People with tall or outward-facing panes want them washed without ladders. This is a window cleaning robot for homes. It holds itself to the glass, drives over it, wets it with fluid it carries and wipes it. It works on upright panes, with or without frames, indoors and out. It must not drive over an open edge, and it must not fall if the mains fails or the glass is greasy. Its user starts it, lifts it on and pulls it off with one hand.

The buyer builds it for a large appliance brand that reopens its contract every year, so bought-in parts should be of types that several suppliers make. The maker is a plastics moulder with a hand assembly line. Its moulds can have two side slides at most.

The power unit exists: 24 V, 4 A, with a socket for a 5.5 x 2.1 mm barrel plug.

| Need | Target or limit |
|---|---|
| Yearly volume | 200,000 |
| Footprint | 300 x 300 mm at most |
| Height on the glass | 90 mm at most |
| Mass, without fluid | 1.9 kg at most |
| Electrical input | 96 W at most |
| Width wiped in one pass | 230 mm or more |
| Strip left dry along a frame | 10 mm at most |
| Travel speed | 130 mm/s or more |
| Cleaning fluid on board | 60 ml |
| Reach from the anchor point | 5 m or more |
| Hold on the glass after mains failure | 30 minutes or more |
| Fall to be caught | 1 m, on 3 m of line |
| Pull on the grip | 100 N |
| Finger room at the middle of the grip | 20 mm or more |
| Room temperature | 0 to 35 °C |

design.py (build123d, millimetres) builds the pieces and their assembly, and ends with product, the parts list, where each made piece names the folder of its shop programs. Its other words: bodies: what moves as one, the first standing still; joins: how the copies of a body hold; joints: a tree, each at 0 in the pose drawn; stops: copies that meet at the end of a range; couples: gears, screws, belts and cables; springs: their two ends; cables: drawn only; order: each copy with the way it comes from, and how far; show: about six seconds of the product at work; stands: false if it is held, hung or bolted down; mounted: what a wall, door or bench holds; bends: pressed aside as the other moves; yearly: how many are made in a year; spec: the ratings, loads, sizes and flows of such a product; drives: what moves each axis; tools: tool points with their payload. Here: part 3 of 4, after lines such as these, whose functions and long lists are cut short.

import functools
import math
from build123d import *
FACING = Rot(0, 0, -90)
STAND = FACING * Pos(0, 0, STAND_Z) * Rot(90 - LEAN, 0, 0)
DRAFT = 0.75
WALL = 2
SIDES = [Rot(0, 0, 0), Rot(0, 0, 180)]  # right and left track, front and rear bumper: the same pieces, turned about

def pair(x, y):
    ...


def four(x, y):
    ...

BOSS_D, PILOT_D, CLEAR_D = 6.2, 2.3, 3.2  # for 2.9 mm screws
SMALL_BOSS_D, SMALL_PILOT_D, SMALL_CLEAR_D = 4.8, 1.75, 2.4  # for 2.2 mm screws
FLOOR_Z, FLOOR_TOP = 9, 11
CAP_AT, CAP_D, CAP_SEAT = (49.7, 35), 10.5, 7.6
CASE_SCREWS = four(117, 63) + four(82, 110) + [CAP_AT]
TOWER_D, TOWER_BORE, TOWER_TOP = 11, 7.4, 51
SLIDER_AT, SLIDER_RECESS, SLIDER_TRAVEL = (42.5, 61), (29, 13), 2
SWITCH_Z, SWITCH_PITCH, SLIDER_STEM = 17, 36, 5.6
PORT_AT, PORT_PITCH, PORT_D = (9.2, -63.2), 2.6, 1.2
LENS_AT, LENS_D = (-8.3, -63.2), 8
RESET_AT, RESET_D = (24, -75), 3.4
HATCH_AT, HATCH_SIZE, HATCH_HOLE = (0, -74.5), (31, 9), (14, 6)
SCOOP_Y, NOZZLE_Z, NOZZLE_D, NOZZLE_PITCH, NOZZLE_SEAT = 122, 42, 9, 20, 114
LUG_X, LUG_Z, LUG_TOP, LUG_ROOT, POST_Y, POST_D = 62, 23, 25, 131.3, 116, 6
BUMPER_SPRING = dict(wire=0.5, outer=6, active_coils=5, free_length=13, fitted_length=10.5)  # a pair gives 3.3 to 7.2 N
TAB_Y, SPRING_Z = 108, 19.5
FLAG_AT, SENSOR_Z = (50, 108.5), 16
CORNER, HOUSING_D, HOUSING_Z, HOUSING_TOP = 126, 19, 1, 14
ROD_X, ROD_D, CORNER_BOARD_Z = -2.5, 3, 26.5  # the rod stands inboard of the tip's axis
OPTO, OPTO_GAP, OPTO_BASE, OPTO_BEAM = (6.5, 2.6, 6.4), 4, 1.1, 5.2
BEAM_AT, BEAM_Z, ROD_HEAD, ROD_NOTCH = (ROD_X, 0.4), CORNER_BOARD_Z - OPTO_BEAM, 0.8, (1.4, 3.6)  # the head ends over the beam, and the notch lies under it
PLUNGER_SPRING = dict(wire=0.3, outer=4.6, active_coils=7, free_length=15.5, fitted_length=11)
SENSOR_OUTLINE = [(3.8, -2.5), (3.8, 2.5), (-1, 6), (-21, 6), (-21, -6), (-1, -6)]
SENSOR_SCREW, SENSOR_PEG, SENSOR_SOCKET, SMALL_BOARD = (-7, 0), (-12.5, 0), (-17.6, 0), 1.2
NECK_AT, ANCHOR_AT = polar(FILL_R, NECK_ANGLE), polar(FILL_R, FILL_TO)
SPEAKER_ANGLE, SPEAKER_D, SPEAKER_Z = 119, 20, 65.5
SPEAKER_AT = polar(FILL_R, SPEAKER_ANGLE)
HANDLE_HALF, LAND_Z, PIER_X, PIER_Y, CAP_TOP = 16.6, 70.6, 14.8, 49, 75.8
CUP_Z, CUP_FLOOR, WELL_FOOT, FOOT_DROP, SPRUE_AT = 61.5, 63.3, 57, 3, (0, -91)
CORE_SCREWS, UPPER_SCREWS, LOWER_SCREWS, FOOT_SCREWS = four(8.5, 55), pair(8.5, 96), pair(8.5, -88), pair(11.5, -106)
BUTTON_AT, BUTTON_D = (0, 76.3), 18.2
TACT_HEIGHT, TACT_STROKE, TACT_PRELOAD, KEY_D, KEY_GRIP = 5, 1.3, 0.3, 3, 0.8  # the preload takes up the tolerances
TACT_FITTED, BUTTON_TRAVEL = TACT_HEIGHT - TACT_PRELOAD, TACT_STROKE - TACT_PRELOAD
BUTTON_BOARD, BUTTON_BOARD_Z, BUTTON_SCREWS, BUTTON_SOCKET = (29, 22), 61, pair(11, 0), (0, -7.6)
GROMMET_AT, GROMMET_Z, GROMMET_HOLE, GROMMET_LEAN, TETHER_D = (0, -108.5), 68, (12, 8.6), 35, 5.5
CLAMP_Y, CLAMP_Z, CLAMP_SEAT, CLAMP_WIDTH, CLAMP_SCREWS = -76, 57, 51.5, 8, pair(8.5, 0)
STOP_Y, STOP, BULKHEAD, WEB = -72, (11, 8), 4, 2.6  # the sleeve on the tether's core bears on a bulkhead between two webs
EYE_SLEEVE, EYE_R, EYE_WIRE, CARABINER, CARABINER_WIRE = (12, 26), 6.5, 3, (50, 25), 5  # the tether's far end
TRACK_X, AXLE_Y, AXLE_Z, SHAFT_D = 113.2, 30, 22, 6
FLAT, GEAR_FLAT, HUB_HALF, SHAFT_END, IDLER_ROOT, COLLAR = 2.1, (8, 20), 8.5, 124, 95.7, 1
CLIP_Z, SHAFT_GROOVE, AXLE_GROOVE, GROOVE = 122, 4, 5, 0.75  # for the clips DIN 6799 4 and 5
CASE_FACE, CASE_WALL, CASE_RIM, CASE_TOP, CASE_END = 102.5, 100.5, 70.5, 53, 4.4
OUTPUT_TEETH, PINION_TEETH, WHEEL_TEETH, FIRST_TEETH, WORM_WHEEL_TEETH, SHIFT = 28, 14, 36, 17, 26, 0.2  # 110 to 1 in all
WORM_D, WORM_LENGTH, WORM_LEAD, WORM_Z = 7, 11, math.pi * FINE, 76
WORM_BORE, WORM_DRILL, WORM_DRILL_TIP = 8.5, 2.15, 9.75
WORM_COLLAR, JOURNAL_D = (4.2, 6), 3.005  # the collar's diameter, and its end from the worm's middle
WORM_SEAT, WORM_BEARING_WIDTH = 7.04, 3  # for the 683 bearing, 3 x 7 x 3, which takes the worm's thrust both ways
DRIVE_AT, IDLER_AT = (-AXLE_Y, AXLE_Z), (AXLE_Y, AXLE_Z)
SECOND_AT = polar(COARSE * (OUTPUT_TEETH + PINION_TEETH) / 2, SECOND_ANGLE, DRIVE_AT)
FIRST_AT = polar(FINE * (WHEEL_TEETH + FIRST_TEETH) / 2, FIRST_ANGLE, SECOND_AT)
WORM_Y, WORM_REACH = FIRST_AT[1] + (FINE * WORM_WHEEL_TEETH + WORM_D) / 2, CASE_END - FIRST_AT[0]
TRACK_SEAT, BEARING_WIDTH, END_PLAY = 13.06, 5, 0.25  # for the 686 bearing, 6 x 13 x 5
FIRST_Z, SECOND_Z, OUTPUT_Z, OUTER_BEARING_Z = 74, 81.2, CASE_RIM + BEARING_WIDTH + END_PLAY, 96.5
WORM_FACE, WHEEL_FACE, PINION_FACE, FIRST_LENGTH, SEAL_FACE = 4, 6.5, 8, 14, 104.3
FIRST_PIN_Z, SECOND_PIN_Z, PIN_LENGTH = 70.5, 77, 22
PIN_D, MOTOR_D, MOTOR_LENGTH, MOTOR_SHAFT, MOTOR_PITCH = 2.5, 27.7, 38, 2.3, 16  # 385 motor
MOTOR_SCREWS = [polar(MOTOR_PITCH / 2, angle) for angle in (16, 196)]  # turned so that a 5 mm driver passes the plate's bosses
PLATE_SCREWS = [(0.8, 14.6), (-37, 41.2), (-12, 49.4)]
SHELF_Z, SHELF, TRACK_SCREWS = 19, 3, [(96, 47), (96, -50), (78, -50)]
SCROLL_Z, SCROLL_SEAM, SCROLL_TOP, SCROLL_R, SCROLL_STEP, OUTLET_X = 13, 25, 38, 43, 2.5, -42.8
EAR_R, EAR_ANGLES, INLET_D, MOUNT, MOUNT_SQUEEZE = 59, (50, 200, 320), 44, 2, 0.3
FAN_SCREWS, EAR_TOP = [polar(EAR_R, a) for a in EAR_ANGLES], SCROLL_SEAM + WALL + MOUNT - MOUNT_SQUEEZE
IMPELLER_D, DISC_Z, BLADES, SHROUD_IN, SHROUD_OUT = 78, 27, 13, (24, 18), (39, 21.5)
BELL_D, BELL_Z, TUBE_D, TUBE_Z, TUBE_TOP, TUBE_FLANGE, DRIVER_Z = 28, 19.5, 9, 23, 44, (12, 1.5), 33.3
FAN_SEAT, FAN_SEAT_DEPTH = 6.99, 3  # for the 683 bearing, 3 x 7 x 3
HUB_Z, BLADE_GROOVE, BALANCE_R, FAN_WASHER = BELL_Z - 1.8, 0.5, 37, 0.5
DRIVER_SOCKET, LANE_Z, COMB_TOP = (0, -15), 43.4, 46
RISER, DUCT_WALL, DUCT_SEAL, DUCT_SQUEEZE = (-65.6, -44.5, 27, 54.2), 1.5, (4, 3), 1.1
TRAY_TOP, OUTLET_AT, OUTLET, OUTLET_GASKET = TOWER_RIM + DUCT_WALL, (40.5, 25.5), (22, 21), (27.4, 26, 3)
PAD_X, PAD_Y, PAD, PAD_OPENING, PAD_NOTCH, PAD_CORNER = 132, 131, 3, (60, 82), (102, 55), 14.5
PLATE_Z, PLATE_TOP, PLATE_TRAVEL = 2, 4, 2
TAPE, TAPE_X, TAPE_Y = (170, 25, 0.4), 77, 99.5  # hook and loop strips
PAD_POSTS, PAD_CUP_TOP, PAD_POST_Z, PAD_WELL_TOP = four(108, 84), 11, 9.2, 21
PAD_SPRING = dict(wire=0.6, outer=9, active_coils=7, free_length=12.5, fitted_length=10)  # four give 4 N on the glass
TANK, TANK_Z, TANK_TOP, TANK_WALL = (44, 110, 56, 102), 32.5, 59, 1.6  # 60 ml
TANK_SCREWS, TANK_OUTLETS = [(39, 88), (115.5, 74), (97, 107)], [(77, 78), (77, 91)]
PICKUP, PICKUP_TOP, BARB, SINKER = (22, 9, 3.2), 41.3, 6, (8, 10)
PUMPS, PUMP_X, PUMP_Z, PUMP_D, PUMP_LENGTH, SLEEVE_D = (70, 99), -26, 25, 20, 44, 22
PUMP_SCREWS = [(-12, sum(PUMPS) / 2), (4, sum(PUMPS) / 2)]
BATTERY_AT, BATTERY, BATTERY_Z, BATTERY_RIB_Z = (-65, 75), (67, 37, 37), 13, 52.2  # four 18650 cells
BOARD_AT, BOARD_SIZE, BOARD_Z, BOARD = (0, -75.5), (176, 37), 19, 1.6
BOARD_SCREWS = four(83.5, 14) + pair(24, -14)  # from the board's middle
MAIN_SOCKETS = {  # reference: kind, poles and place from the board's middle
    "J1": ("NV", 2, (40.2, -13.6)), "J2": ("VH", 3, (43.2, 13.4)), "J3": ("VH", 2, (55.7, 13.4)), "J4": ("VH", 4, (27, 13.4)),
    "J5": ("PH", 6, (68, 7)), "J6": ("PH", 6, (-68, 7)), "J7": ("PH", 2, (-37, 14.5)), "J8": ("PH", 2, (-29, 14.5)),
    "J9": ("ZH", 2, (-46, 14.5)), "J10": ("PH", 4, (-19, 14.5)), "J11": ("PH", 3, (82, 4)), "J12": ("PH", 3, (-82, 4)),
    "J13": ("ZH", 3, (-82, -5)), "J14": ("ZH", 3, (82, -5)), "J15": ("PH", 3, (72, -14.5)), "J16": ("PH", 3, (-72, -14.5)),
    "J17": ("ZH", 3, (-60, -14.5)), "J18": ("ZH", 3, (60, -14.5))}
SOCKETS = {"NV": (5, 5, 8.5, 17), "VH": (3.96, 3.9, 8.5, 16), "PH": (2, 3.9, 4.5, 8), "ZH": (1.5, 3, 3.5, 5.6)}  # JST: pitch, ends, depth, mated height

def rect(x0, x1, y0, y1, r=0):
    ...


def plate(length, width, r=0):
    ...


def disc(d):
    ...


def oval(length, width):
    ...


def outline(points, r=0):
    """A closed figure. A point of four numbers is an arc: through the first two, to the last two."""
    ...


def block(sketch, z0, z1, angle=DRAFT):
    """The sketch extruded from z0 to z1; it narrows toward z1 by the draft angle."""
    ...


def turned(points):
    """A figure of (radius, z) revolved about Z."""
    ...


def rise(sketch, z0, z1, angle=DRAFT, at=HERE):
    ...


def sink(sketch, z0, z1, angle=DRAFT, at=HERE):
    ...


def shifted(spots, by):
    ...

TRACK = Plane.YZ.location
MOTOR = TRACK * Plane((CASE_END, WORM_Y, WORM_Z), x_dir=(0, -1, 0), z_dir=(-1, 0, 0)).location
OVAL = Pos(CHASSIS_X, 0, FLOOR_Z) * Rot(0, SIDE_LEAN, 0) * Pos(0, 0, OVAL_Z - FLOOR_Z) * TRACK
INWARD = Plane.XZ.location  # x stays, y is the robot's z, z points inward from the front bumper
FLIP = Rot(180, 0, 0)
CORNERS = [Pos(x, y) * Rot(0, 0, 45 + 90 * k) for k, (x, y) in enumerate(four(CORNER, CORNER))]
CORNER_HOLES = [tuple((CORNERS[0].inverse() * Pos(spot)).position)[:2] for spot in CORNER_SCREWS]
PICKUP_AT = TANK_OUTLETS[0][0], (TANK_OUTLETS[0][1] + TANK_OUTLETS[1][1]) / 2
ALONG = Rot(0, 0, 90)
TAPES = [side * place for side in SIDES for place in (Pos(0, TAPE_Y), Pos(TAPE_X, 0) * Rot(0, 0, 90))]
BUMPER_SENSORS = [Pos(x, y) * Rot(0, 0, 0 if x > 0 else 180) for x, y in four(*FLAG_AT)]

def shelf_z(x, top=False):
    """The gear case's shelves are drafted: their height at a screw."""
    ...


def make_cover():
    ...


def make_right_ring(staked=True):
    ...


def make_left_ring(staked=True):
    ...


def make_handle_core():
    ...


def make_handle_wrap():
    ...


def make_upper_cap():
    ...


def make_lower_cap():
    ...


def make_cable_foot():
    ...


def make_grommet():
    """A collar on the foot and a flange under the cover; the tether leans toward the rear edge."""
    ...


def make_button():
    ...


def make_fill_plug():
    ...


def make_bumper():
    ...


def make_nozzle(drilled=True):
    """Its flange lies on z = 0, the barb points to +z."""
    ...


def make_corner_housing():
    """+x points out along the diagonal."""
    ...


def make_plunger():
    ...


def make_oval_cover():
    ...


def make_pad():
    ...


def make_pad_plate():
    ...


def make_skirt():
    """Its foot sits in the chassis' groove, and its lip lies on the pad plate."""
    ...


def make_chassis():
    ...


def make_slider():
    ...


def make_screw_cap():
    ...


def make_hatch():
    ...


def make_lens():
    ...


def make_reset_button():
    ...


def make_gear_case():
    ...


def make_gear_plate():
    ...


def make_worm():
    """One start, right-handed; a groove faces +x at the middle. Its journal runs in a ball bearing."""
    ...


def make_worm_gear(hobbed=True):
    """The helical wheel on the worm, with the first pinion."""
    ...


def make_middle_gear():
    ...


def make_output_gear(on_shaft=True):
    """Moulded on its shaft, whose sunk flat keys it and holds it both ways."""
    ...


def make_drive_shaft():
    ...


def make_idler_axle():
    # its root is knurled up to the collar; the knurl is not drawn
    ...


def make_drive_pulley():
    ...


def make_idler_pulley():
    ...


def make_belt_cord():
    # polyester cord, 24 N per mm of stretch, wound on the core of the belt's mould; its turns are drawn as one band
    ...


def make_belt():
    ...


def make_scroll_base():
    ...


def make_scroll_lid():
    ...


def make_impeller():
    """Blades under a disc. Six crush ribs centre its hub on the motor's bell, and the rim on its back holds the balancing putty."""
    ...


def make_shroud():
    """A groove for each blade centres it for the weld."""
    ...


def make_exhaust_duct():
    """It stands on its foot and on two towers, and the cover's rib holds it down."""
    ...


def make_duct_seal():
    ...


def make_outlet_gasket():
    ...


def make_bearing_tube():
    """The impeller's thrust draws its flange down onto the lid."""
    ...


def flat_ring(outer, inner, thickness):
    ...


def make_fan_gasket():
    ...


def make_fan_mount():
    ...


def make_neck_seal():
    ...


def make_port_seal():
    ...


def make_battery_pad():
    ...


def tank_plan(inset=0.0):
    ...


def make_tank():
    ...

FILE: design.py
def make_tank_floor():
    top = TANK_Z + TANK_WALL
    with BuildPart() as part:
        rise(tank_plan(), TANK_Z, top, 0)
        for x, y in TANK_SCREWS:
            inner = (min(max(x, TANK[0] + 2), TANK[1] - 2), min(y, TANK[3] - 2))
            rise(rect(min(x, inner[0]) - 3.6, max(x, inner[0]) + 3.6, min(y, inner[1]) - 3.6, max(y, inner[1]) + 3.6, 3), TANK_Z, top, 0)
        add(block(tank_plan(TANK_WALL + 0.1), top, top + 1.5, 3) - block(tank_plan(TANK_WALL + 1.2), top, top + 2, 0))  # tongue of the weld
        rise(oval(PICKUP[0] + 2.6, PICKUP[1] + 2.6) - oval(PICKUP[0] + 0.2, PICKUP[1] + 0.2), top, top + 1, 0, [Pos(PICKUP_AT) * ALONG])  # it locates the pickup
        sink(plate(3, 3), top, top + 1, 0, [(PICKUP_AT[0], PICKUP_AT[1] + PICKUP[0] / 2)])  # a gap for the vestige of the pickup's gate
        rise(disc(3.4), TANK_Z, TANK_Z - BARB, 1, TANK_OUTLETS)
        sink(disc(1.4), top, TANK_Z - BARB, 0, TANK_OUTLETS)
        sink(disc(CLEAR_D), TANK_Z, top, 0, TANK_SCREWS)
    return part.part


def make_pickup():
    """A cap over both outlets. Its barb takes a limp hose, whose sinker follows the fluid however the robot is turned."""
    (length, width, height), floor = PICKUP, TANK_Z + TANK_WALL
    with BuildPart() as part:
        rise(oval(length, width), floor, floor + height, 1, [Pos(PICKUP_AT) * ALONG])
        rise(disc(3.3), floor + height, PICKUP_TOP, 0.6, TANK_OUTLETS[:1])
        sink(oval(length - 2.4, width - 2.4), floor, floor + height - 1.2, 1, [Pos(PICKUP_AT) * ALONG])
        sink(disc(1.4), PICKUP_TOP, floor, 0, TANK_OUTLETS[:1])
    return part.part


def make_pump_sleeve():
    return flat_ring(SLEEVE_D, PUMP_D - 0.4, 24)


def make_pump_clamp():
    """A bridge over both pumps; its middle is the origin in plan."""
    half, seat, top = (PUMPS[1] - PUMPS[0]) / 2, PUMP_Z + 2, PUMP_Z + SLEEVE_D / 2 + 1.8
    bores = [Pos(0, y, PUMP_Z) * TRACK for y in (half, -half)]
    with BuildPart() as part:
        rise(disc(SLEEVE_D + 3.6), -13, 13, 0, bores)
        rise(plate(26, 8), seat, seat + 2.2, 0)
        sink(disc(SLEEVE_D - 0.2), -13, 13, 0, bores)
        add(block(plate(24, 80), seat, top + 1), mode=Mode.INTERSECT)
        sink(disc(6), top, seat + 2.2, 0, pair(8, 0))
        sink(disc(CLEAR_D), top, seat, 0, pair(8, 0))
    return part.part


def make_tether_clamp():
    """It shuts the bulkhead's fork, and its tongue presses the tether home."""
    with BuildPart() as part:
        rise(oval(25, CLAMP_WIDTH - 0.4), CLAMP_SEAT - 2.2, CLAMP_SEAT, 0)
        rise(rect(0.2 - TETHER_D / 2, TETHER_D / 2 - 0.2, 1.2, 3.4), CLAMP_SEAT, CLAMP_Z - TETHER_D / 2)
        sink(disc(CLEAR_D), CLAMP_SEAT - 2.2, CLAMP_SEAT, 0, CLAMP_SCREWS)
    return part.part


# Bare circuit boards
def make_main_board(leads=True):
    with BuildPart() as part:
        extrude(plate(*BOARD_SIZE), BOARD, dir=(0, 0, 1))
        sink(disc(CLEAR_D), 0, BOARD, 0, BOARD_SCREWS)
        if leads:
            sink(disc(1.7), 0, BOARD, 0, [(x + (k - (poles - 1) / 2) * SOCKETS[kind][0], y + 0.55) for kind, poles, (x, y) in MAIN_SOCKETS.values() if kind in ("NV", "VH") for k in range(poles)])  # the power sockets' pins
    return part.part


def make_sensor_board():
    with BuildPart() as part:
        extrude(outline(SENSOR_OUTLINE), SMALL_BOARD, dir=(0, 0, 1))
        sink(disc(SMALL_CLEAR_D), 0, SMALL_BOARD, 0, [SENSOR_SCREW])
        sink(disc(2), 0, SMALL_BOARD, 0, [SENSOR_PEG])
    return part.part


def make_button_board():
    with BuildPart() as part:
        extrude(plate(*BUTTON_BOARD), SMALL_BOARD, dir=(0, 0, 1))
        sink(disc(SMALL_CLEAR_D), 0, SMALL_BOARD, 0, BUTTON_SCREWS)
    return part.part


def make_spring(spring):
    return flat_ring(spring["outer"], spring["outer"] - 2 * spring["wire"], spring["fitted_length"])


# Bought parts
def make_screw(d, length, head, height, flange=0.0, tapping=True):
    """A pan head with a cross recess; the shank points to -z."""
    point = [(0, -length), (0.1 * d, -length), (d / 2, 0.8 * d - length)] if tapping else [(0, -length), (d / 2 - 0.3, -length), (d / 2, 0.3 - length)]
    collar = [(flange / 2, 0), (flange / 2, 0.7), (head / 2, 0.7)] if flange else [(head / 2, 0)]
    with BuildPart() as part:
        add(turned(point + [(d / 2, 0), *collar, (head / 2, 0.55 * height), (0.33 * head, height), (0, height)]))
        sink(plate(0.5 * head, 0.14 * head), height, 0.45 * height, 0, [Rot(0, 0, 0), Rot(0, 0, 90)])
    return part.part


def make_clip(groove, outside, thickness):
    with BuildPart() as part:
        add(flat_ring(outside, groove, thickness))
        sink(outline([(0, -0.42 * groove), (outside, -0.6 * groove), (outside, 0.6 * groove), (0, 0.42 * groove)]), 0, thickness, 0)
    return part.part


def make_gear_pin():
    with BuildPart() as part:
        Cylinder(PIN_D / 2, PIN_LENGTH, align=(Align.CENTER, Align.CENTER, Align.MIN))
        chamfer(part.edges().filter_by(GeomType.CIRCLE), 0.25)
    return part.part


def make_motor():
    """Its face lies on z = 0."""
    r = MOTOR_D / 2
    with BuildPart() as part:
        add(turned([(1.2, 2.2), (5, 2.2), (5, 0), (r - 1, 0), (r, -1), (r, -MOTOR_LENGTH), (5, -MOTOR_LENGTH), (5, -MOTOR_LENGTH - 2), (1.2, -MOTOR_LENGTH - 2)]))
        rise(plate(0.6, 2.4), -MOTOR_LENGTH, -MOTOR_LENGTH - 2, 0, pair(11, 0))  # terminals
        sink(disc(2.5), 0, -4, 0, MOTOR_SCREWS)
    return part.part


def make_motor_shaft():
    with BuildPart() as part:
        rise(disc(MOTOR_SHAFT), -MOTOR_LENGTH - 7.5, WORM_REACH - WORM_LENGTH / 2 + WORM_BORE - 0.5, 0)
    return part.part


def make_encoder_board():
    back = -MOTOR_LENGTH - 2
    with BuildPart() as part:
        rise(disc(MOTOR_D - 1), back, back - 1.2, 0)
        rise(plate(3, 4), back - 1.2, back - 4.2, 0, [Rot(0, 0, a) * Pos(9, 0) for a in (45, -45)])  # Hall sensors
        rise(rect(-13, -7.5, -7.5, 7.5), back - 1.2, back - 6, 0)  # keyed socket with its plug
        sink(disc(4), back, back - 1.2, 0)
    return part.part


def make_fan_stator():
    low, high = TUBE_Z + 1.5, DRIVER_Z - 1.8
    teeth = [Rot(0, 0, 40 * k) for k in range(9)]
    with BuildPart() as part:
        rise(disc(TUBE_D + 3), low, DRIVER_Z, 0)
        rise(rect(5.5, 9.7, -1.9, 1.9), low - 1.3, high + 1.3, 0, teeth)  # coils
        rise(outline([(9.6, -2.9), (10.6, -2.9), (11, 0, 10.6, 2.9), (9.6, 2.9)]), low, high, 0, teeth)
        sink(disc(TUBE_D + 0.04), TUBE_Z, DRIVER_Z, 0)
    return part.part


def make_fan_rotor():
    r, groove = BELL_D / 2, TUBE_TOP + 0.3
    with BuildPart() as part:
        add(turned([(0, BELL_Z), (r, BELL_Z), (r, DRIVER_Z - 1.2), (11.3, DRIVER_Z - 1.2), (11.3, BELL_Z + 4.5), (r - 1, BELL_Z + 4.5), (r - 1, BELL_Z + 1.2), (4, BELL_Z + 1.2), (4, TUBE_Z - 0.8), (2.3, TUBE_Z - 0.8),
                    (2.3, TUBE_Z - FAN_WASHER), (1.5, TUBE_Z - FAN_WASHER), (1.5, groove), (1.15, groove), (1.15, groove + 0.65), (1.5, groove + 0.65), (1.5, groove + 1.6), (0, groove + 1.6)]))
        fillet(part.edges().filter_by(GeomType.CIRCLE).sort_by(Axis.Z)[0], 1)
    return part.part


def make_fan_driver():
    top = DRIVER_Z + 1.2
    with BuildPart() as part:
        rise(disc(46), DRIVER_Z, top, 0)
        rise(plate(12.4, 5.8), top, top + 10, 0, [DRIVER_SOCKET])  # the lead leaves this block sideways
        rise(plate(5, 6), top, top + 1, 0, [Rot(0, 0, 10 + 32 * k) * Pos(16, 0) for k in range(6)])
        sink(disc(TUBE_D + 0.2), DRIVER_Z, top, 0)
    return part.part


def make_pump():
    """Motor at z = 0, head with two barbs toward +z."""
    with BuildPart() as part:
        rise(disc(PUMP_D), 0, PUMP_LENGTH, 0)
        chamfer(part.edges().filter_by(GeomType.CIRCLE), 0.6)
        rise(disc(3.2), PUMP_LENGTH, PUMP_LENGTH + BARB, 1, [(0, 4), (0, -4)])
        sink(disc(1.6), PUMP_LENGTH + BARB, PUMP_LENGTH, 0, [(0, 4), (0, -4)])
        rise(plate(0.6, 2), 0, -2, 0, pair(1.5, 6))
    return part.part


def make_sinker():
    with BuildPart() as part:
        add(flat_ring(SINKER[0], 3, SINKER[1]))
        sink(plate(SINKER[0], 1.2), SINKER[1], SINKER[1] - 1.5, 0)  # it draws by this slot when it lies against a wall
    return part.part


def make_battery():
    cell = BATTERY[1] / 2
    with BuildPart() as part:
        rise(disc(cell), -BATTERY[0] / 2, BATTERY[0] / 2, 0, [Pos(0, y, cell + z) * TRACK for y, z in four(cell / 2, cell / 2)])
        rise(rect(-cell / 2, cell / 2, 0.3, 2 * cell - 0.3), 1 - BATTERY[0] / 2, BATTERY[0] / 2 - 1, 0, [TRACK])  # sleeve over the protection board
        rise(rect(0.6 - cell, cell - 0.6, cell / 2, 1.5 * cell), 1 - BATTERY[0] / 2, BATTERY[0] / 2 - 1, 0, [TRACK])
    return part.part


def make_tape():
    with BuildPart() as part:
        extrude(plate(*TAPE[:2]), TAPE[2], dir=(0, 0, 1))
    return part.part


def make_speaker():
    with BuildPart() as part:
        add(turned([(0, -0.8), (7.5, -0.4), (8, 0), (SPEAKER_D / 2, 0), (SPEAKER_D / 2, -2.6), (6, -3), (6, -4.6), (0, -4.6)]))
    return part.part


def make_optocoupler():
    with BuildPart() as part:
        rise(plate(*OPTO[:2]), 0, OPTO[2], 0)
        sink(plate(OPTO_GAP, 3), OPTO_BASE, OPTO[2], 0)
    return part.part


def make_socket(kind, poles):
    """A keyed header with its plug in it."""
    pitch, ends, depth, height = SOCKETS[kind]
    length = pitch * (poles - 1) + ends
    with BuildPart() as part:
        rise(plate(length, depth), 0, 0.75 * height, 0)
        rise(plate(length - 0.6, depth - 1), 0, height, 0)
        sink(plate(pitch, 1), 0.25 * height, height, 0, [(0, -depth / 2)])
    return part.part


def make_small_socket(poles):
    """A side-entry JST SH header with its plug; the lead leaves toward -x."""
    with BuildPart() as part:
        rise(rect(-2.2, 2.1, -poles / 2 - 1, poles / 2 + 1), 0, 2.9, 0)
        rise(rect(-4, 0, -poles / 2 - 0.5, poles / 2 + 0.5), 0.3, 2.7, 0)
    return part.part


def make_tact_switch():
    with BuildPart() as part:
        rise(plate(6, 6), 0, 2.7, 0)
        sink(disc(KEY_D + 0.2), TACT_HEIGHT, 2 - BUTTON_TRAVEL, 0)
    return part.part


def make_tact_key():
    with BuildPart() as part:
        rise(disc(KEY_D), 2, TACT_FITTED, 0)
    return part.part


def make_power_switch():
    with BuildPart() as part:
        rise(plate(SWITCH_PITCH + 5, 9, 1), 0, 1, 0)
        rise(plate(20, 8), 0, 7.5, 0)
        rise(plate(0.6, 2), 7.5, 10, 0, pair(2, 0))
        sink(plate(3 + 2 * SLIDER_TRAVEL, 3.1), 0, 3, 0)
        sink(disc(SMALL_CLEAR_D), 0, 1, 0, pair(SWITCH_PITCH / 2, 0))
    return part.part


def make_supply_plug():
    with BuildPart() as part:
        add(turned([(0, 0), (3.4, 0), (4.4, 12), (5.5, 14), (5.5, 32), (2.75, 32), (2.75, 41.5), (1.05, 41.5), (1.05, 33), (0, 33)]))  # 5.5 x 2.1 barrel
    return part.part


def make_tether_eye():
    """The tether comes in along +z. Its core is swaged round the thimble, and only its two wires go on to the plug."""
    r, length = EYE_SLEEVE[0] / 2, EYE_SLEEVE[1]
    with BuildPart() as part:
        add(turned([(0, 0), (3.4, 0), (r, 10), (r, length - 2), (r - 2, length), (0, length)]))
        with Locations(Pos(0, 0, length + EYE_R - 0.5) * Rot(90, 0, 0)):
            Torus(EYE_R, EYE_WIRE / 2)
    return part.part


def make_carabiner():
    """It lies along x, with its gate screwed shut."""
    length, width = (size - CARABINER_WIRE for size in CARABINER)
    with BuildPart() as part:
        path = oval(length, width).wire()
        sweep(Plane(path @ 0, z_dir=path % 0) * disc(CARABINER_WIRE), path)
        rise(disc(CARABINER_WIRE + 2.5), -7, 7, 0, [Pos(0, width / 2) * TRACK])
    return part.part


def make_power_lever():
    with BuildPart() as part:
        rise(plate(3, 3), FLOOR_TOP - SWITCH_Z, 2.95, 0)
    return part.part


# From the robot's frame to the floor's
def point(x, y, z, place=Pos()):
    return list((STAND * place * Pos(x, y, z)).position)


def way(x, y, z, place=Pos()):
    return [round(a - b, 9) for a, b in zip(point(x, y, z, place), point(0, 0, 0, place))]


def route(corners, d):
    """Places and directions along straight runs, with a bend of three diameters at each corner."""
    corners = [Vector(c) for c in corners]
    runs = [(b - a).normalized() for a, b in zip(corners, corners[1:])]
    stations = [(corners[0], runs[0])]
    for corner, before, after in zip(corners[1:], runs, runs[1:]):
        reach = max(1.5, 3.1 * d * math.tan(math.radians(before.get_angle(after)) / 2))
        stations += [(corner - before * reach, before), (corner + after * reach, after)]
    stations.append((corners[-1], runs[-1]))
    return [s for k, s in enumerate(stations) if k in (0, len(stations) - 1) or min((s[0] - other[0]).length for other in (stations[k - 1], stations[-1])) > 1]


def cable(d, finish, stations, start="frame", end="frame"):
    carriers = [start] + ["frame"] * (len(stations) - 2) + [end]
    return {"d": d, "finish": finish, "through": [[body, point(*at), way(*to)] for body, (at, to) in zip(carriers, stations)]}


def hose(d, corners, end="frame"):
    return cable(d, "#dfe8ee rubber", route(corners, d), end=end)


def loom(count, d, corners, start="frame"):
    """A round bundle of wires, one for each pole."""
    ring = d / 2 / math.sin(math.pi / count)
    stations = route(corners, 2 * ring + d)
    across = [Vector(1, 0, 0) if abs(stations[0][1].X) < 0.1 else Vector(0, 0, 1)]
    for (_, before), (_, after) in zip(stations, stations[1:]):
        bend = before.get_angle(after)
        across.append(across[-1].rotate(Axis((0, 0, 0), before.cross(after)), bend) if bend > 0.1 else across[-1])
    return [cable(d, f"{WIRE_COLOURS[k]} rubber", [(at + ring * side.rotate(Axis((0, 0, 0), to), 360 * k / count), to) for (at, to), side in zip(stations, across)], start) for k in range(count)]


def down_to(reference, z):
    """The last run of a lead, down into its socket on the main board."""
    kind, _, (x, y) = MAIN_SOCKETS[reference]
    return [(x + BOARD_AT[0], y + BOARD_AT[1], height) for height in (z, BOARD_Z + BOARD + SOCKETS[kind][3])]


def lane(x):
    """Over the scroll, through a gap of its combs."""
    return [(x, 28, LANE_Z), (x, -28, LANE_Z)]


def sockets(kind, poles):
    return [Pos(x + BOARD_AT[0], y + BOARD_AT[1], BOARD_Z + BOARD) for k, n, (x, y) in MAIN_SOCKETS.values() if (k, n) == (kind, poles)]


def each(shape, places):
    return [STAND * place * shape for place in places]


def on_top(spots, z):
    return [Pos(x, y, z) for x, y in spots]


def from_below(spots, z):
    return [Pos(x, y, z) * FLIP for x, y in spots]


def twice(*places):
    return [side * place for side in SIDES for place in places]


def in_track(spot, z):
    return TRACK * Pos(*spot, z)


TURN_OVER = Rot(0, 180, 0)
NOZZLE = INWARD * Pos(0, NOZZLE_Z, -NOZZLE_SEAT)
SENSORS = [place * Pos(0, 0, SENSOR_Z) for place in BUMPER_SENSORS] + [place * Pos(*BEAM_AT, CORNER_BOARD_Z + SMALL_BOARD) * FLIP for place in CORNERS]
TACTS = [Pos(*BUTTON_AT, BUTTON_BOARD_Z + SMALL_BOARD), Pos(*RESET_AT, BOARD_Z) * FLIP]
PUMP_PLACES = [Pos(PUMP_X, y, PUMP_Z) * TRACK for y in PUMPS]
PUMP_MIDDLE = (PUMP_SCREWS[0][0] + PUMP_SCREWS[1][0]) / 2
TRACK_BEARINGS = twice(in_track(DRIVE_AT, CASE_RIM), in_track(DRIVE_AT, OUTER_BEARING_Z))
FAN_BEARINGS = [Pos(0, 0, TUBE_Z), Pos(0, 0, TUBE_TOP - FAN_SEAT_DEPTH)]
ON_FLOOR = STAND.inverse() * FACING
SINKER_AT = PICKUP_AT[0], TANK[2] + TANK_WALL + 0.3 + SINKER[1], PICKUP_TOP + 9.4  # it hangs at the tank's low wall
WORM_BEARINGS = twice(MOTOR * Pos(0, 0, WORM_REACH + WORM_COLLAR[1]))
EYE_AT, PLUG_AT = (22, 61, EYE_R + EYE_WIRE / 2), (-35, 86, 5.5)
CARABINER_PLACE = Pos(EYE_AT[0] - EYE_SLEEVE[1] - EYE_R - 1.9, EYE_AT[1], EYE_AT[2] - 0.4) * Rot(0, -6, 0) * Pos((CARABINER_WIRE - CARABINER[0]) / 2, 0)

if __name__ == "__main__":
    screw, long_screw = (make_screw(2.9, length, 5.5, 2.4) for length in (9.5, 13))
    small_screw, flange_screw = make_screw(2.2, 6.5, 4.2, 1.8), make_screw(2.9, 8, 5.5, 2.4, 8.5)
    small_clip = make_clip(2.3, 6, 0.6)
    assembly = Compound(children=[
        STAND * make_chassis(),  # Chassis-1
        STAND * make_cover(),  # Cover-1
        STAND * make_right_ring(),  # Right ring-1
        STAND * make_left_ring(),  # Left ring-1
        STAND * make_handle_core(),  # Handle core-1
        STAND * make_handle_wrap(),  # Handle wrap-1
        STAND * make_upper_cap(),  # Upper cap-1
        STAND * make_lower_cap(),  # Lower cap-1
        STAND * make_cable_foot(),  # Cable foot-1
        STAND * make_grommet(),  # Grommet-1
        STAND * Pos(BUTTON_AT) * make_button(),  # Button-1
        STAND * make_fill_plug(),  # Fill plug-1
        STAND * Pos(*SPEAKER_AT, SPEAKER_Z) * make_speaker(),  # Speaker-1
        STAND * Pos(*BUTTON_AT, BUTTON_BOARD_Z) * make_button_board(),  # Button board-1
        STAND * TACTS[0] * Pos(BUTTON_SOCKET) * Rot(0, 0, 90) * make_small_socket(4),  # Button socket-1
        *each(make_tact_switch(), TACTS),  # Tact switch
        *each(make_tact_key(), TACTS),  # Tact key
        STAND * Pos(0, CLAMP_Y) * make_tether_clamp(),  # Tether clamp-1
        STAND * Pos(0, STOP_Y + 0.1, CLAMP_Z) * Rot(-90, 0, 0) * flat_ring(STOP[0], TETHER_D, STOP[1]),  # Tether stop-1
        FACING * Pos(EYE_AT) * Rot(0, -90, 0) * make_tether_eye(),  # Tether eye-1
        FACING * CARABINER_PLACE * make_carabiner(),  # Carabiner-1
        FACING * Pos(PLUG_AT) * Rot(0, -90, 0) * make_supply_plug(),  # Supply plug-1
        *each(screw, from_below(CORE_SCREWS + UPPER_SCREWS + LOWER_SCREWS, CUP_Z)),  # Handle screw
        *each(screw, from_below(FOOT_SCREWS, CUP_Z - FOOT_DROP)),  # Foot screw
        *each(long_screw, from_below(shifted(CLAMP_SCREWS, (0, CLAMP_Y)), CLAMP_SEAT - 2.2)),  # Clamp screw
        *each(small_screw, from_below(shifted(BUTTON_SCREWS, BUTTON_AT), BUTTON_BOARD_Z)),  # Button screw
        *each(screw, from_below(CASE_SCREWS, TOWER_TOP - WALL)),  # Case screw
        *each(make_oval_cover(), twice(OVAL)),  # Oval cover
        *each(make_bumper(), SIDES),  # Bumper
        *each(make_nozzle(), twice(NOZZLE)),  # Nozzle
        *each(small_screw, twice(*[NOZZLE * place for place in on_top(pair(NOZZLE_PITCH / 2, 0), 1.8)])),  # Nozzle screw
        *each(make_spring(BUMPER_SPRING), twice(*[INWARD * Pos(x, SPRING_Z, -TAB_Y) for x in (LUG_X, -LUG_X)])),  # Bumper spring
        *each(flange_screw, on_top(four(LUG_X, POST_Y), LUG_TOP + 0.3)),  # Guide screw
        *each(make_corner_housing(), CORNERS),  # Corner housing
        *each(make_plunger(), CORNERS),  # Plunger
        *each(make_spring(PLUNGER_SPRING), [place * Pos(ROD_X, 0, HOUSING_TOP - WALL) * FLIP for place in CORNERS]),  # Plunger spring
        *each(small_clip, [place * Pos(ROD_X, 0, HOUSING_TOP) * Rot(0, 0, 90) for place in CORNERS]),  # Plunger clip
        *each(screw, [corner * place for corner in CORNERS for place in from_below(CORNER_HOLES, HOUSING_TOP - WALL)]),  # Corner screw
        *each(make_sensor_board(), SENSORS),  # Sensor board
        *each(make_optocoupler(), [place * Pos(0, 0, SMALL_BOARD) for place in SENSORS]),  # Optocoupler
        *each(make_small_socket(3), [place * Pos(*SENSOR_SOCKET, SMALL_BOARD) for place in SENSORS]),  # Sensor socket
        *each(small_screw, [place * Pos(*SENSOR_SCREW, SMALL_BOARD) for place in SENSORS[:4]]),  # Sensor screw
        *each(small_screw, [place * Pos(SENSOR_SCREW) * FLIP for place in SENSORS[4:]]),  # Edge screw
        *each(make_gear_case(), twice(TRACK)),  # Gear case
        *each(make_gear_plate(), twice(TRACK)),  # Gear plate
        *each(make_motor(), twice(MOTOR)),  # Track motor
        *each(make_motor_shaft(), twice(MOTOR)),  # Motor shaft
        *each(make_encoder_board(), twice(MOTOR)),  # Encoder board
        *each(flat_ring(13, MOTOR_SHAFT - 0.03, 3), twice(MOTOR * Pos(0, 0, -MOTOR_LENGTH - 7))),  # Encoder magnet
        *each(make_screw(2.5, 5, 5, 2.1, tapping=False), twice(*[MOTOR * place for place in on_top(MOTOR_SCREWS, 2.4)])),  # Motor screw
        *each(make_worm(), twice(MOTOR * Pos(0, 0, WORM_REACH))),  # Worm
        *each(flat_ring(7, 4.7, WORM_BEARING_WIDTH), WORM_BEARINGS),  # Worm bearing outer
        *each(flat_ring(4.3, 3, WORM_BEARING_WIDTH), WORM_BEARINGS),  # Worm bearing inner
        *each(make_worm_gear(), twice(in_track(FIRST_AT, FIRST_Z))),  # Worm gear
        *each(make_middle_gear(), twice(in_track(SECOND_AT, SECOND_Z))),  # Middle gear
        *each(make_output_gear(), twice(in_track(DRIVE_AT, OUTPUT_Z))),  # Output gear
        *each(make_gear_pin(), twice(in_track(FIRST_AT, FIRST_PIN_Z), in_track(SECOND_AT, SECOND_PIN_Z))),  # Gear pin
        *each(make_drive_shaft(), twice(in_track(DRIVE_AT, CASE_RIM))),  # Drive shaft
        *each(flat_ring(13, 8.6, BEARING_WIDTH), TRACK_BEARINGS),  # Track bearing outer
        *each(flat_ring(8.2, SHAFT_D, BEARING_WIDTH), TRACK_BEARINGS),  # Track bearing inner
        *each(flat_ring(10.2, SHAFT_D - 0.5, 1.5), twice(in_track(DRIVE_AT, SEAL_FACE - 2.7))),  # Felt ring
        *each(make_drive_pulley(), twice(in_track(DRIVE_AT, TRACK_X) * TURN_OVER, in_track(DRIVE_AT, TRACK_X))),  # Drive pulley
        *each(make_idler_pulley(), twice(in_track(IDLER_AT, TRACK_X) * TURN_OVER, in_track(IDLER_AT, TRACK_X))),  # Idler pulley
        *each(make_idler_axle(), twice(in_track(IDLER_AT, IDLER_ROOT))),  # Idler axle
        *each(make_clip(SHAFT_GROOVE, 9, 0.7), twice(in_track(DRIVE_AT, CLIP_Z) * ALONG)),  # Shaft clip
        *each(make_clip(AXLE_GROOVE, 11, 0.7), twice(in_track(IDLER_AT, CLIP_Z) * ALONG)),  # Axle clip
        *each(make_belt(), twice(in_track((0, AXLE_Z), TRACK_X))),  # Belt
        *each(make_belt_cord(), twice(in_track((0, AXLE_Z), TRACK_X))),  # Belt cord
        *each(screw, twice(*[TRACK * place for place in from_below(PLATE_SCREWS, CASE_RIM - WALL)])),  # Plate screw
        *each(screw, twice(*[Pos(x, y, shelf_z(x, True) + 0.03) for x, y in TRACK_SCREWS])),  # Track screw
        STAND * make_scroll_base(),  # Scroll base-1
        STAND * make_scroll_lid(),  # Scroll lid-1
        STAND * make_impeller(),  # Impeller-1
        STAND * make_shroud(),  # Shroud-1
        STAND * Pos(0, 0, TUBE_Z) * make_bearing_tube(),  # Bearing tube-1
        STAND * make_fan_stator(),  # Fan stator-1
        STAND * make_fan_rotor(),  # Fan rotor-1
        STAND * make_fan_driver(),  # Fan driver-1
        *each(flat_ring(7, 4.7, 3), FAN_BEARINGS),  # Fan bearing outer
        *each(flat_ring(4.3, 3, 3), FAN_BEARINGS),  # Fan bearing inner
        STAND * Pos(0, 0, TUBE_Z - FAN_WASHER - 0.2) * flat_ring(4.4, 3.1, FAN_WASHER + 0.2),  # Fan wave washer-1
        STAND * Pos(0, 0, TUBE_TOP) * flat_ring(4.5, 3, 0.3),  # Fan shim-1
        STAND * Pos(0, 0, TUBE_TOP + 0.3) * small_clip,  # Fan clip-1
        STAND * Pos(0, 0, FLOOR_TOP) * make_fan_gasket(),  # Fan gasket-1
        *each(make_fan_mount(), on_top(FAN_SCREWS, SCROLL_SEAM - WALL - MOUNT) + on_top(FAN_SCREWS, SCROLL_SEAM + WALL)),  # Fan mount
        *each(flange_screw, on_top(FAN_SCREWS, EAR_TOP)),  # Fan screw
        STAND * make_exhaust_duct(),  # Exhaust duct-1
        STAND * Pos(0, 0, TRAY_TOP) * make_duct_seal(),  # Duct seal-1
        STAND * Pos(RISER[1] - 0.38, *OUTLET_AT) * Rot(0, DRAFT, 0) * TRACK * make_outlet_gasket(),  # Outlet gasket-1
        STAND * make_tank(),  # Tank-1
        STAND * make_tank_floor(),  # Tank floor-1
        STAND * make_pickup(),  # Pickup-1
        STAND * Pos(SINKER_AT) * Rot(90, 0, 0) * make_sinker(),  # Sinker-1

        STAND * Pos(*NECK_AT, TANK_TOP) * make_neck_seal(),  # Neck seal-1
        *each(screw, on_top(TANK_SCREWS, TANK_Z + TANK_WALL)),  # Tank screw
        *each(make_pump(), PUMP_PLACES),  # Pump
        *each(make_pump_sleeve(), [place * Pos(0, 0, PUMP_MIDDLE - 12 - PUMP_X) for place in PUMP_PLACES]),  # Pump sleeve
        STAND * Pos(PUMP_MIDDLE, PUMP_SCREWS[0][1]) * make_pump_clamp(),  # Pump clamp-1
        *each(screw, on_top(PUMP_SCREWS, PUMP_Z + 4.2)),  # Pump screw
        STAND * Pos(*BATTERY_AT, BATTERY_Z) * make_battery(),  # Battery-1
        STAND * Pos(*BATTERY_AT, BATTERY_Z + BATTERY[2]) * make_battery_pad(),  # Battery pad-1
        STAND * Pos(*BOARD_AT, BOARD_Z) * make_main_board(),  # Main board-1
        *each(screw, on_top(shifted(BOARD_SCREWS, BOARD_AT), BOARD_Z + BOARD)),  # Board screw
        *each(make_socket("NV", 2), sockets("NV", 2)),  # Socket NV2
        *each(make_socket("VH", 2), sockets("VH", 2)),  # Socket VH2
        *each(make_socket("VH", 3), sockets("VH", 3)),  # Socket VH3
        *each(make_socket("VH", 4), sockets("VH", 4)),  # Socket VH4
        *each(make_socket("ZH", 2), sockets("ZH", 2)),  # Socket ZH2
        *each(make_socket("ZH", 3), sockets("ZH", 3)),  # Socket ZH3
        *each(make_socket("PH", 2), sockets("PH", 2)),  # Socket PH2
        *each(make_socket("PH", 3), sockets("PH", 3)),  # Socket PH3
        *each(make_socket("PH", 4), sockets("PH", 4)),  # Socket PH4
        *each(make_socket("PH", 6), sockets("PH", 6)),  # Socket PH6
        STAND * Pos(*PORT_AT, BOARD_Z - 2) * make_port_seal(),  # Port seal-1
        STAND * Pos(*SLIDER_AT, SWITCH_Z) * make_power_switch(),  # Power switch-1
        STAND * Pos(*SLIDER_AT, SWITCH_Z) * make_power_lever(),  # Power lever-1
        STAND * Pos(SLIDER_AT) * make_slider(),  # Slider-1
        *each(small_screw, on_top(shifted(pair(SWITCH_PITCH / 2, 0), SLIDER_AT), SWITCH_Z + 1)),  # Switch screw
        STAND * Pos(*RESET_AT, FLOOR_Z) * make_reset_button(),  # Reset button-1
        STAND * Pos(*LENS_AT, FLOOR_Z) * make_lens(),  # Lens-1
        STAND * Pos(*HATCH_AT, FLOOR_Z) * make_hatch(),  # Hatch-1
        STAND * Pos(*CAP_AT, FLOOR_Z) * make_screw_cap(),  # Screw cap-1
        STAND * make_skirt(),  # Skirt-1
        STAND * make_pad_plate(),  # Pad plate-1
        *each(make_spring(PAD_SPRING), on_top(PAD_POSTS, PAD_CUP_TOP)),  # Pad spring
        *each(flange_screw, from_below(PAD_POSTS, PAD_POST_Z)),  # Pad screw
        *each(make_tape(), [Pos(0, 0, PLATE_Z + TAPE[2]) * place for place in TAPES]),  # Hook tape
        *each(make_tape(), [Pos(0, 0, PLATE_Z) * place for place in TAPES]),  # Loop tape
        STAND * Pos(0, 0, PLATE_Z - PAD) * make_pad(),  # Pad-1
    ])


def copies(name, *numbers):
    return [f"{name}-{k}" for k in numbers]


def first(name, count):
    return copies(name, *range(1, count + 1))


def made(material, finish, **more):
    return {"material": material, "finish": finish, **more}


def bought(name, finish, grams, **more):
    return {"bought": name, "finish": finish, "grams": grams, **more}


def flange_head(d, pitch, length, grams):
    return bought(f"flange-head tapping screw {d} x {length}, stainless", "stainless steel", grams, material="stainless steel 304", threads=[{"male": True, "d": d, "pitch": -pitch, "from": [0, 0, 0], "to": [0, 0, -length]}])


def put(names, to=None, travel=40, place=Pos()):
    step = {"put": [names] if isinstance(names, str) else names}
    return {**step, "from": way(*to, place), "travel": travel} if to else step


def group(name, *steps):
    return {"group": name, "steps": list(steps)}


UP, DOWN, OUT, IN, AHEAD, BEHIND = (0, 0, 1), (0, 0, -1), (1, 0, 0), (-1, 0, 0), (0, 1, 0), (0, -1, 0)
WHITE, PALE, GREY, DARK, SILVER, TRIM = "#f5f5f7 plastic", "#e6e7ea plastic", "#a9aaad plastic", "#34353b plastic", "#c6c7cb paint", "#a8a9b1 paint"
TRACK_MOTOR = "DC motor 385, 24 V 10 W, 8000 rpm, 12 mNm rated, 60 mNm stall"
FAN_MOTOR = "brushless outer-rotor fan motor 2207, 1300 rpm/V, 24 V 65 W, 25 mNm, varnished, with potted driver for 12 to 26 V, 22000 rpm and 5.5 A in the winding"
TETHER_END = "tether end: core swaged round a stainless thimble, with screw-gate carabiner 5 x 50, 3 kN"
TACT, POWER = "long-travel tact switch 6 x 6 x 5, 1.6 N, 1.3 mm stroke", "sealed slide switch with detent, 30 V 6 A, 4 mm stroke, holes 36 apart"
pieces = {
    "Chassis": made("ABS", PALE), "Cover": made("ABS", WHITE), "Bumper": made("ABS", PALE), "Oval cover": made("ABS", "#dadadd plastic"),
    "Right ring": made("ABS", SILVER, set=True), "Left ring": made("ABS", SILVER, set=True),
    "Handle core": made("PC-ABS", "#8d8f97 plastic"), "Handle wrap": made("leather", "#a3a4ab leather"),  # the wrap is PU leather
    "Upper cap": made("ABS", TRIM), "Lower cap": made("ABS", TRIM), "Cable foot": made("ABS", TRIM), "Button": made("ABS", "#a8a9b1 plastic"),  # the button's grade is translucent
    "Grommet": made("TPE", "#8f9198 rubber"), "Fill plug": made("silicone", "#d5d5d8 rubber"), "Tether clamp": made("PA6-GF30", DARK),
    "Nozzle": made("acetal (POM)", PALE), "Corner housing": made("ABS", PALE), "Plunger": made("acetal (POM)", GREY),
    "Gear case": made("PA6-GF30", "#55565c plastic"), "Gear plate": made("PA6-GF30", "#55565c plastic"), "Worm": made("brass C360", "brass"),
    "Worm gear": made("acetal (POM)", "#f0ead8 plastic"), "Middle gear": made("PA6", "#e3d9b8 plastic"), "Output gear": made("acetal (POM)", "#f0ead8 plastic"),
    "Drive shaft": made("stainless steel 303", "stainless steel"), "Idler axle": made("stainless steel 304", "stainless steel"),
    "Drive pulley": made("acetal (POM)", DARK), "Idler pulley": made("acetal (POM)", DARK), "Belt": made("rubber EPDM", "#4a4b55 rubber"),
    "Scroll base": made("PA6-GF30", DARK), "Scroll lid": made("PA6-GF30", DARK), "Impeller": made("PA6-GF30", "#77787e plastic"), "Shroud": made("PA6-GF30", "#77787e plastic"),
    "Bearing tube": made("brass C360", "brass"), "Fan gasket": made("foam", "black foam"), "Fan mount": made("rubber EPDM", "black rubber"),
    "Exhaust duct": made("ABS", DARK), "Duct seal": made("foam", "black foam"), "Outlet gasket": made("foam", "black foam"),
    "Tank": made("ABS", "#cfe0ea plastic"), "Tank floor": made("ABS", "#cfe0ea plastic"), "Pickup": made("ABS", "#cfe0ea plastic"), "Pump sleeve": made("silicone", "#d5d5d8 rubber"), "Pump clamp": made("ABS", PALE),
    "Battery pad": made("foam", "black foam"), "Port seal": made("foam", "black foam"), "Neck seal": made("foam", "black foam"),  # the seals are of closed-cell EPDM
    "Main board": made("FR4", "green"), "Sensor board": made("FR4", "green"), "Button board": made("FR4", "green"),
    "Slider": made("ABS", "#b9b9b9 plastic"), "Reset button": made("ABS", PALE), "Lens": made("PC", "#97989b plastic"), "Hatch": made("TPE", "#e6e7ea rubber"), "Screw cap": made("TPE", "#e6e7ea rubber"),
    "Skirt": made("silicone", "#55565c rubber"), "Pad plate": made("ABS", "#dcdde0 plastic"), "Pad": made("fabric", "#c4c4c9 fabric"),  # the pad is hemmed microfibre
    "Bumper spring": made("stainless steel 304", "stainless steel"), "Plunger spring": made("stainless steel 304", "stainless steel"), "Pad spring": made("stainless steel 304", "stainless steel")}
for name, piece in pieces.items():
    piece["folder"] = name.lower().replace(" ", "_")
pieces.update({
    "Track motor": bought(TRACK_MOTOR, "zinc steel", 70, threads=[{"male": False, "d": 2.5, "pitch": 0.45, "from": [x, y, 0], "to": [x, y, -4]} for x, y in MOTOR_SCREWS]),
    "Motor shaft": bought(TRACK_MOTOR, "steel", 2), "Encoder board": bought("coated two-channel Hall encoder board for a 385 motor, 3.3 V, with PH 6 socket", "green", 2.5),
    "Encoder magnet": bought("encoder magnet ring 13 x 2.3 x 3, 22 poles", "black", 1.5),
    "Fan stator": bought(FAN_MOTOR, "copper", 17), "Fan rotor": bought(FAN_MOTOR, "zinc steel", 22), "Fan driver": bought(FAN_MOTOR, "green", 8),
    "Pump": bought("diaphragm water pump 030, 5 V 1.5 W, 1 bar, with anti-drip valve", "#e8e8e8 plastic", 18),
    "Battery": bought("lithium-ion pack 4S1P 18650, 14.4 V 2.6 Ah, 6 A, with protection, balancing and 10k thermistor", "#3f6fb5 plastic", 188),
    "Speaker": bought("speaker 20 mm, 8 ohm 1 W", "black plastic", 3), "Optocoupler": bought("surface-mount slotted optocoupler 6.5 x 2.6 x 6.4, 4 mm gap", "black plastic", 0.1),
    "Tact switch": bought(TACT, "black plastic", 0.2), "Tact key": bought(TACT, "black plastic", 0.05),
    "Power switch": bought(POWER, "zinc steel", 3), "Power lever": bought(POWER, "black plastic", 0.2),
    "Supply plug": bought("DC plug 5.5 x 2.1, 24 V 5 A, moulded on the tether", "#8d949c plastic", 6),
    "Tether eye": bought(TETHER_END, "#8d949c plastic", 6), "Carabiner": bought(TETHER_END, "stainless steel", 16, material="stainless steel 304"),
    "Tether stop": bought("crimp stop sleeve 5.5 x 11 x 8, aluminium, on the tether", "aluminium", 1.5), "Sinker": bought("pickup sinker 8 x 10 for 2 mm hose, stainless", "stainless steel", 3.3, material="stainless steel 304"),
    "Belt cord": bought("polyester tension cord 0.5", "#d8d6cc fabric", 1.6, material="fabric"),
    "Sensor socket": bought("JST SH header 3 poles with plug", "#efe9d6 plastic", 0.1), "Button socket": bought("JST SH header 4 poles with plug", "#efe9d6 plastic", 0.1),
    **{f"Socket {kind}{poles}": bought(f"JST {kind} header {poles} poles with plug", "#efe9d6 plastic", round(0.04 * poles * SOCKETS[kind][0] ** 2, 1)) for kind, poles, _ in MAIN_SOCKETS.values()},
    **{f"{half} tape": bought("low-profile hook-and-loop tape, 25 mm wide", "#8d8f97 fabric", 0.8, material="fabric") for half in ("Hook", "Loop")},
    "Felt ring": bought("felt sealing ring 5.5 x 10.2 x 1.5", "#cfc8b4 felt", 0.05, material="felt"), "Fan shim": bought("shim ring DIN 988 3 x 4.5 x 0.3", "steel", 0.02),
    "Track bearing outer": {"bought": "BEARING 686"}, "Track bearing inner": {"bought": "BEARING 686"}, "Fan bearing outer": {"bought": "BEARING 683"}, "Fan bearing inner": {"bought": "BEARING 683"},
    "Worm bearing outer": {"bought": "BEARING 683"}, "Worm bearing inner": {"bought": "BEARING 683"},
    "Fan wave washer": bought("wave spring washer 3.1 x 4.4 x 0.1, 0.7 free, 4 N at 0.5", "steel", 0.01, material="spring steel", flexible=True),
    "Gear pin": {"bought": "ISO2338 2.5x22"}, "Shaft clip": {"bought": "DIN6799 4"}, "Axle clip": {"bought": "DIN6799 5"}, "Plunger clip": {"bought": "DIN6799 2.3"}, "Fan clip": {"bought": "DIN6799 2.3"},
    "Motor screw": {"bought": "ISO7045 M2.5x5"},  # with a locking patch
    **{f"{use} screw": flange_head(2.9, 1.3, 8, 0.9) for use in ("Guide", "Pad", "Fan")},
    **{f"{use} screw": {"bought": f"TAPPING {size}"} for size, uses in {"2.9x9.5": "Handle Foot Case Corner Plate Track Tank Pump Board", "2.9x13": "Clamp", "2.2x6.5": "Button Nozzle Sensor Edge Switch"}.items() for use in uses.split()}})

SOCKET_COPIES = [name for kind, poles in sorted({s[:2] for s in MAIN_SOCKETS.values()}) for name in first(f"Socket {kind}{poles}", len(sockets(kind, poles)))]
bodies = {"frame": ["Chassis-1"], "fan": ["Fan rotor-1", "Impeller-1", "Shroud-1", *first("Fan bearing inner", 2), "Fan wave washer-1", "Fan shim-1", "Fan clip-1"], "pad": ["Pad plate-1", *first("Hook tape", 4), *first("Loop tape", 4), "Pad-1"],
          "button": ["Button-1", "Tact key-1"], "reset": ["Reset button-1", "Tact key-2"], "power": ["Slider-1", "Power lever-1"]}
joints = [{"name": "fan", "type": "hinge", "on": "frame", "moves": "fan", "at": point(0, 0, DISC_Z), "axis": way(*UP)},
          {"name": "pad", "type": "slide", "on": "frame", "moves": "pad", "at": point(0, 0, PLATE_Z), "axis": way(*UP), "range": [0, PLATE_TRAVEL]},
          {"name": "button", "type": "slide", "on": "frame", "moves": "button", "at": point(*BUTTON_AT, CAP_TOP), "axis": way(*DOWN), "range": [0, BUTTON_TRAVEL]},
          {"name": "reset", "type": "slide", "on": "frame", "moves": "reset", "at": point(*RESET_AT, FLOOR_TOP), "axis": way(*UP), "range": [0, BUTTON_TRAVEL]},
          {"name": "power", "type": "slide", "on": "frame", "moves": "power", "at": point(*SLIDER_AT, FLOOR_TOP), "axis": way(*OUT), "range": [-SLIDER_TRAVEL, SLIDER_TRAVEL], "holds_by": ["Power switch-1", "Power lever-1"]}]
stops = [{"joint": "pad", "at": 0, "between": ["Pad plate-1", "Pad screw-1"]}, {"joint": "pad", "at": PLATE_TRAVEL, "between": ["Pad plate-1", "Chassis-1"]},
         {"joint": "button", "at": 0, "between": ["Button-1", "Upper cap-1"]}, {"joint": "button", "at": BUTTON_TRAVEL, "between": ["Tact key-1", "Tact switch-1"]},
         {"joint": "reset", "at": 0, "between": ["Reset button-1", "Chassis-1"]}, {"joint": "reset", "at": BUTTON_TRAVEL, "between": ["Tact key-2", "Tact switch-2"]},
         *[{"joint": "power", "at": end, "between": ["Power lever-1", "Power switch-1"]} for end in (-SLIDER_TRAVEL, SLIDER_TRAVEL)]]
springs = [{"copy": f"Pad spring-{k}", "from": ["frame", point(*spot, PAD_WELL_TOP)], "to": ["pad", point(*spot, PAD_CUP_TOP)]} for k, spot in enumerate(PAD_POSTS, 1)]
# The fan has its peak only while it runs up: above 13,000 rpm its driver holds it to 65 W
drives = [{"joint": "fan", "by": ["Fan stator-1", "Fan rotor-1"], "rated": 0.025, "peak": 0.04, "speed": 132000}]
joins = [["Right ring-1", "Cover-1", "stake"], ["Left ring-1", "Cover-1", "stake"], ["Handle wrap-1", "Handle core-1", "glue"], ["Speaker-1", "Cover-1", "glue"], ["Fill plug-1", "Tank-1", "press"],
         ["Tank-1", "Tank floor-1", "weld"], ["Shroud-1", "Impeller-1", "weld"], ["Pickup-1", "Tank floor-1", "glue"], ["Neck seal-1", "Tank-1", "glue"],
         ["Impeller-1", "Fan rotor-1", "glue"], ["Bearing tube-1", "Scroll lid-1", "glue"], ["Fan stator-1", "Bearing tube-1", "glue"],
         *[[name, "Bearing tube-1", "press"] for name in first("Fan bearing outer", 2)], ["Battery pad-1", "Battery-1", "glue"], ["Port seal-1", "Main board-1", "glue"],
         ["Duct seal-1", "Exhaust duct-1", "glue"], ["Outlet gasket-1", "Exhaust duct-1", "glue"], ["Carabiner-1", "Tether eye-1", "linked"], *[[name, "Chassis-1", "snap"] for name in first("Oval cover", 2)],
         *[[name, "Pad plate-1", "glue"] for name in first("Hook tape", 4)], *[[name, "Pad-1", "sew"] for name in first("Loop tape", 4)],
         *[[name, "Fan rotor-1", "press"] for name in first("Fan bearing inner", 2)],  # a light push fit on the motor's shaft, drawn size on size
         *[[f"Pump sleeve-{k}", *to] for k in (1, 2) for to in ([f"Pump-{k}", "press"], ["Pump clamp-1", "clamp"])],
         *[[name, "Chassis-1", "press"] for name in ("Skirt-1", "Hatch-1", "Screw cap-1")], ["Lens-1", "Chassis-1", "glue"], ["Slider-1", "Power lever-1", "glue"],
         ["Button-1", "Tact key-1", "press"], ["Reset button-1", "Tact key-2", "press"],
         ["Tact switch-1", "Button board-1", "solder"], ["Button socket-1", "Button board-1", "solder"], *[[name, "Main board-1", "solder"] for name in SOCKET_COPIES + ["Tact switch-2"]],
         *[[f"{name}-{k}", f"Sensor board-{k}", "solder"] for k in range(1, 9) for name in ("Optocoupler", "Sensor socket")]]
couples, aside = [], [group(f"sensor {k}", put(f"Sensor board-{k}"), put([f"Optocoupler-{k}", f"Sensor socket-{k}"], UP, 10, place)) for k, place in enumerate(SENSORS, 1)]

for n, (hand, side) in enumerate(zip(("right", "left"), SIDES), 1):
    a, b = 2 * n - 1, 2 * n
    turning = {"track": (DRIVE_AT, [f"Drive shaft-{n}", f"Output gear-{n}", f"Shaft clip-{n}", *copies("Drive pulley", a, b), *copies("Track bearing inner", a, b)]),
               "idler": (IDLER_AT, copies("Idler pulley", a, b)), "middle gear": (SECOND_AT, [f"Middle gear-{n}"]), "worm gear": (FIRST_AT, [f"Worm gear-{n}"])}
    for name, (spot, members) in turning.items():
        bodies[f"{hand} {name}"] = members
        joints.append({"name": f"{hand} {name}", "type": "hinge", "on": "frame", "moves": f"{hand} {name}", "at": point(*spot, CASE_FACE if name in ("track", "idler") else SECOND_Z, side * TRACK), "axis": way(*OUT, side)})
    bodies[f"{hand} motor"] = [f"Motor shaft-{n}", f"Worm-{n}", f"Worm bearing inner-{n}", f"Encoder magnet-{n}"]
    joints.append({"name": f"{hand} motor", "type": "hinge", "on": "frame", "moves": f"{hand} motor", "at": point(0, 0, 0, side * MOTOR), "axis": way(*UP, side * MOTOR)})
    couples += [*[{"follows": f"{hand} idler", "drive": f"{hand} track", "between": [f"Idler pulley-{half}", f"Drive pulley-{half}"], "belt": f"Belt-{n}"} for half in (a, b)],  # it runs on both halves
                {"follows": f"{hand} middle gear", "drive": f"{hand} track", "ratio": -OUTPUT_TEETH / PINION_TEETH, "between": [f"Middle gear-{n}", f"Output gear-{n}"]},
                {"follows": f"{hand} worm gear", "drive": f"{hand} middle gear", "ratio": -WHEEL_TEETH / FIRST_TEETH, "between": [f"Worm gear-{n}", f"Middle gear-{n}"]},
                {"follows": f"{hand} motor", "drive": f"{hand} worm gear", "ratio": -WORM_WHEEL_TEETH, "between": [f"Worm-{n}", f"Worm gear-{n}"]}]
    # Greased, the worm gives 0.57 and the train 0.49: the rated torque takes 9 of the motor's 12 mNm, and 0.45 A. The bridge's 1 A sets the peak; the worm holds it at rest.
    drives.append({"joint": f"{hand} track", "by": [f"Track motor-{n}", f"Motor shaft-{n}"], "rated": 0.48, "peak": 0.9, "speed": 420})
    joins += [[f"Worm-{n}", f"Motor shaft-{n}", "press"], [f"Encoder magnet-{n}", f"Motor shaft-{n}", "press"], [f"Encoder board-{n}", f"Track motor-{n}", "solder"],
              [f"Output gear-{n}", f"Drive shaft-{n}", "overmould"], [f"Belt-{n}", f"Belt cord-{n}", "overmould"], [f"Idler axle-{n}", f"Gear case-{n}", "press"],
              [f"Worm bearing inner-{n}", f"Worm-{n}", "press"], [f"Worm bearing outer-{n}", f"Gear plate-{n}", "glue"], [f"Track bearing outer-{a}", f"Gear plate-{n}", "glue"], [f"Track bearing outer-{b}", f"Gear case-{n}", "glue"]]
    bearing = lambda k: [f"Track bearing outer-{k}", f"Track bearing inner-{k}"]
    aside += [group(f"{hand} motor", put([f"Track motor-{n}", f"Motor shaft-{n}"]), put(f"Encoder board-{n}", AHEAD, 12, side), put(f"Encoder magnet-{n}", AHEAD, 10, side), put(f"Worm-{n}", BEHIND, 15, side),
                    put([f"Worm bearing outer-{n}", f"Worm bearing inner-{n}"], BEHIND, 8, side)),
              group(f"{hand} shaft", put(f"Drive shaft-{n}"), put(f"Output gear-{n}", IN, 30, side)),  # it is injected round the shaft
              group(f"{hand} belt", put(f"Belt cord-{n}"), {**put(f"Belt-{n}"), "in_place": "poured"}),  # it is pressed round the cord
              group(f"{hand} case", put(f"Gear case-{n}"), put(f"Felt ring-{n}", IN, 35, side), put(bearing(b), IN, 35, side), put(f"Idler axle-{n}", OUT, 15, side)),
              group(f"{hand} track", put(f"Gear plate-{n}"), put(bearing(a), OUT, 20, side), put(f"@{hand} motor", AHEAD, 28, side), put(copies("Motor screw", a, b), BEHIND, 8, side),
                    put(f"Worm gear-{n}", DOWN, 30, side), put(copies("Gear pin", a, b), OUT, 20, side), put(f"Middle gear-{n}", OUT, 25, side), put(f"@{hand} shaft", OUT, 35, side),
                    # 2 g of PAO grease with PTFE go on the worm, the teeth and the pins before the case is shut
                    put(f"@{hand} case", OUT, 60, side), put(copies("Plate screw", 3 * n - 2, 3 * n - 1, 3 * n), IN, 15, side), put([f"Drive pulley-{a}", f"Idler pulley-{a}"], OUT, 25, side),
                    put(f"@{hand} belt", OUT, 25, side), put([f"Drive pulley-{b}", f"Idler pulley-{b}"], OUT, 20, side),
                    {"put": [f"Shaft clip-{n}", f"Axle clip-{n}"], "path": [way(0, 0, -9), way(10, 0, 0, side)]})]
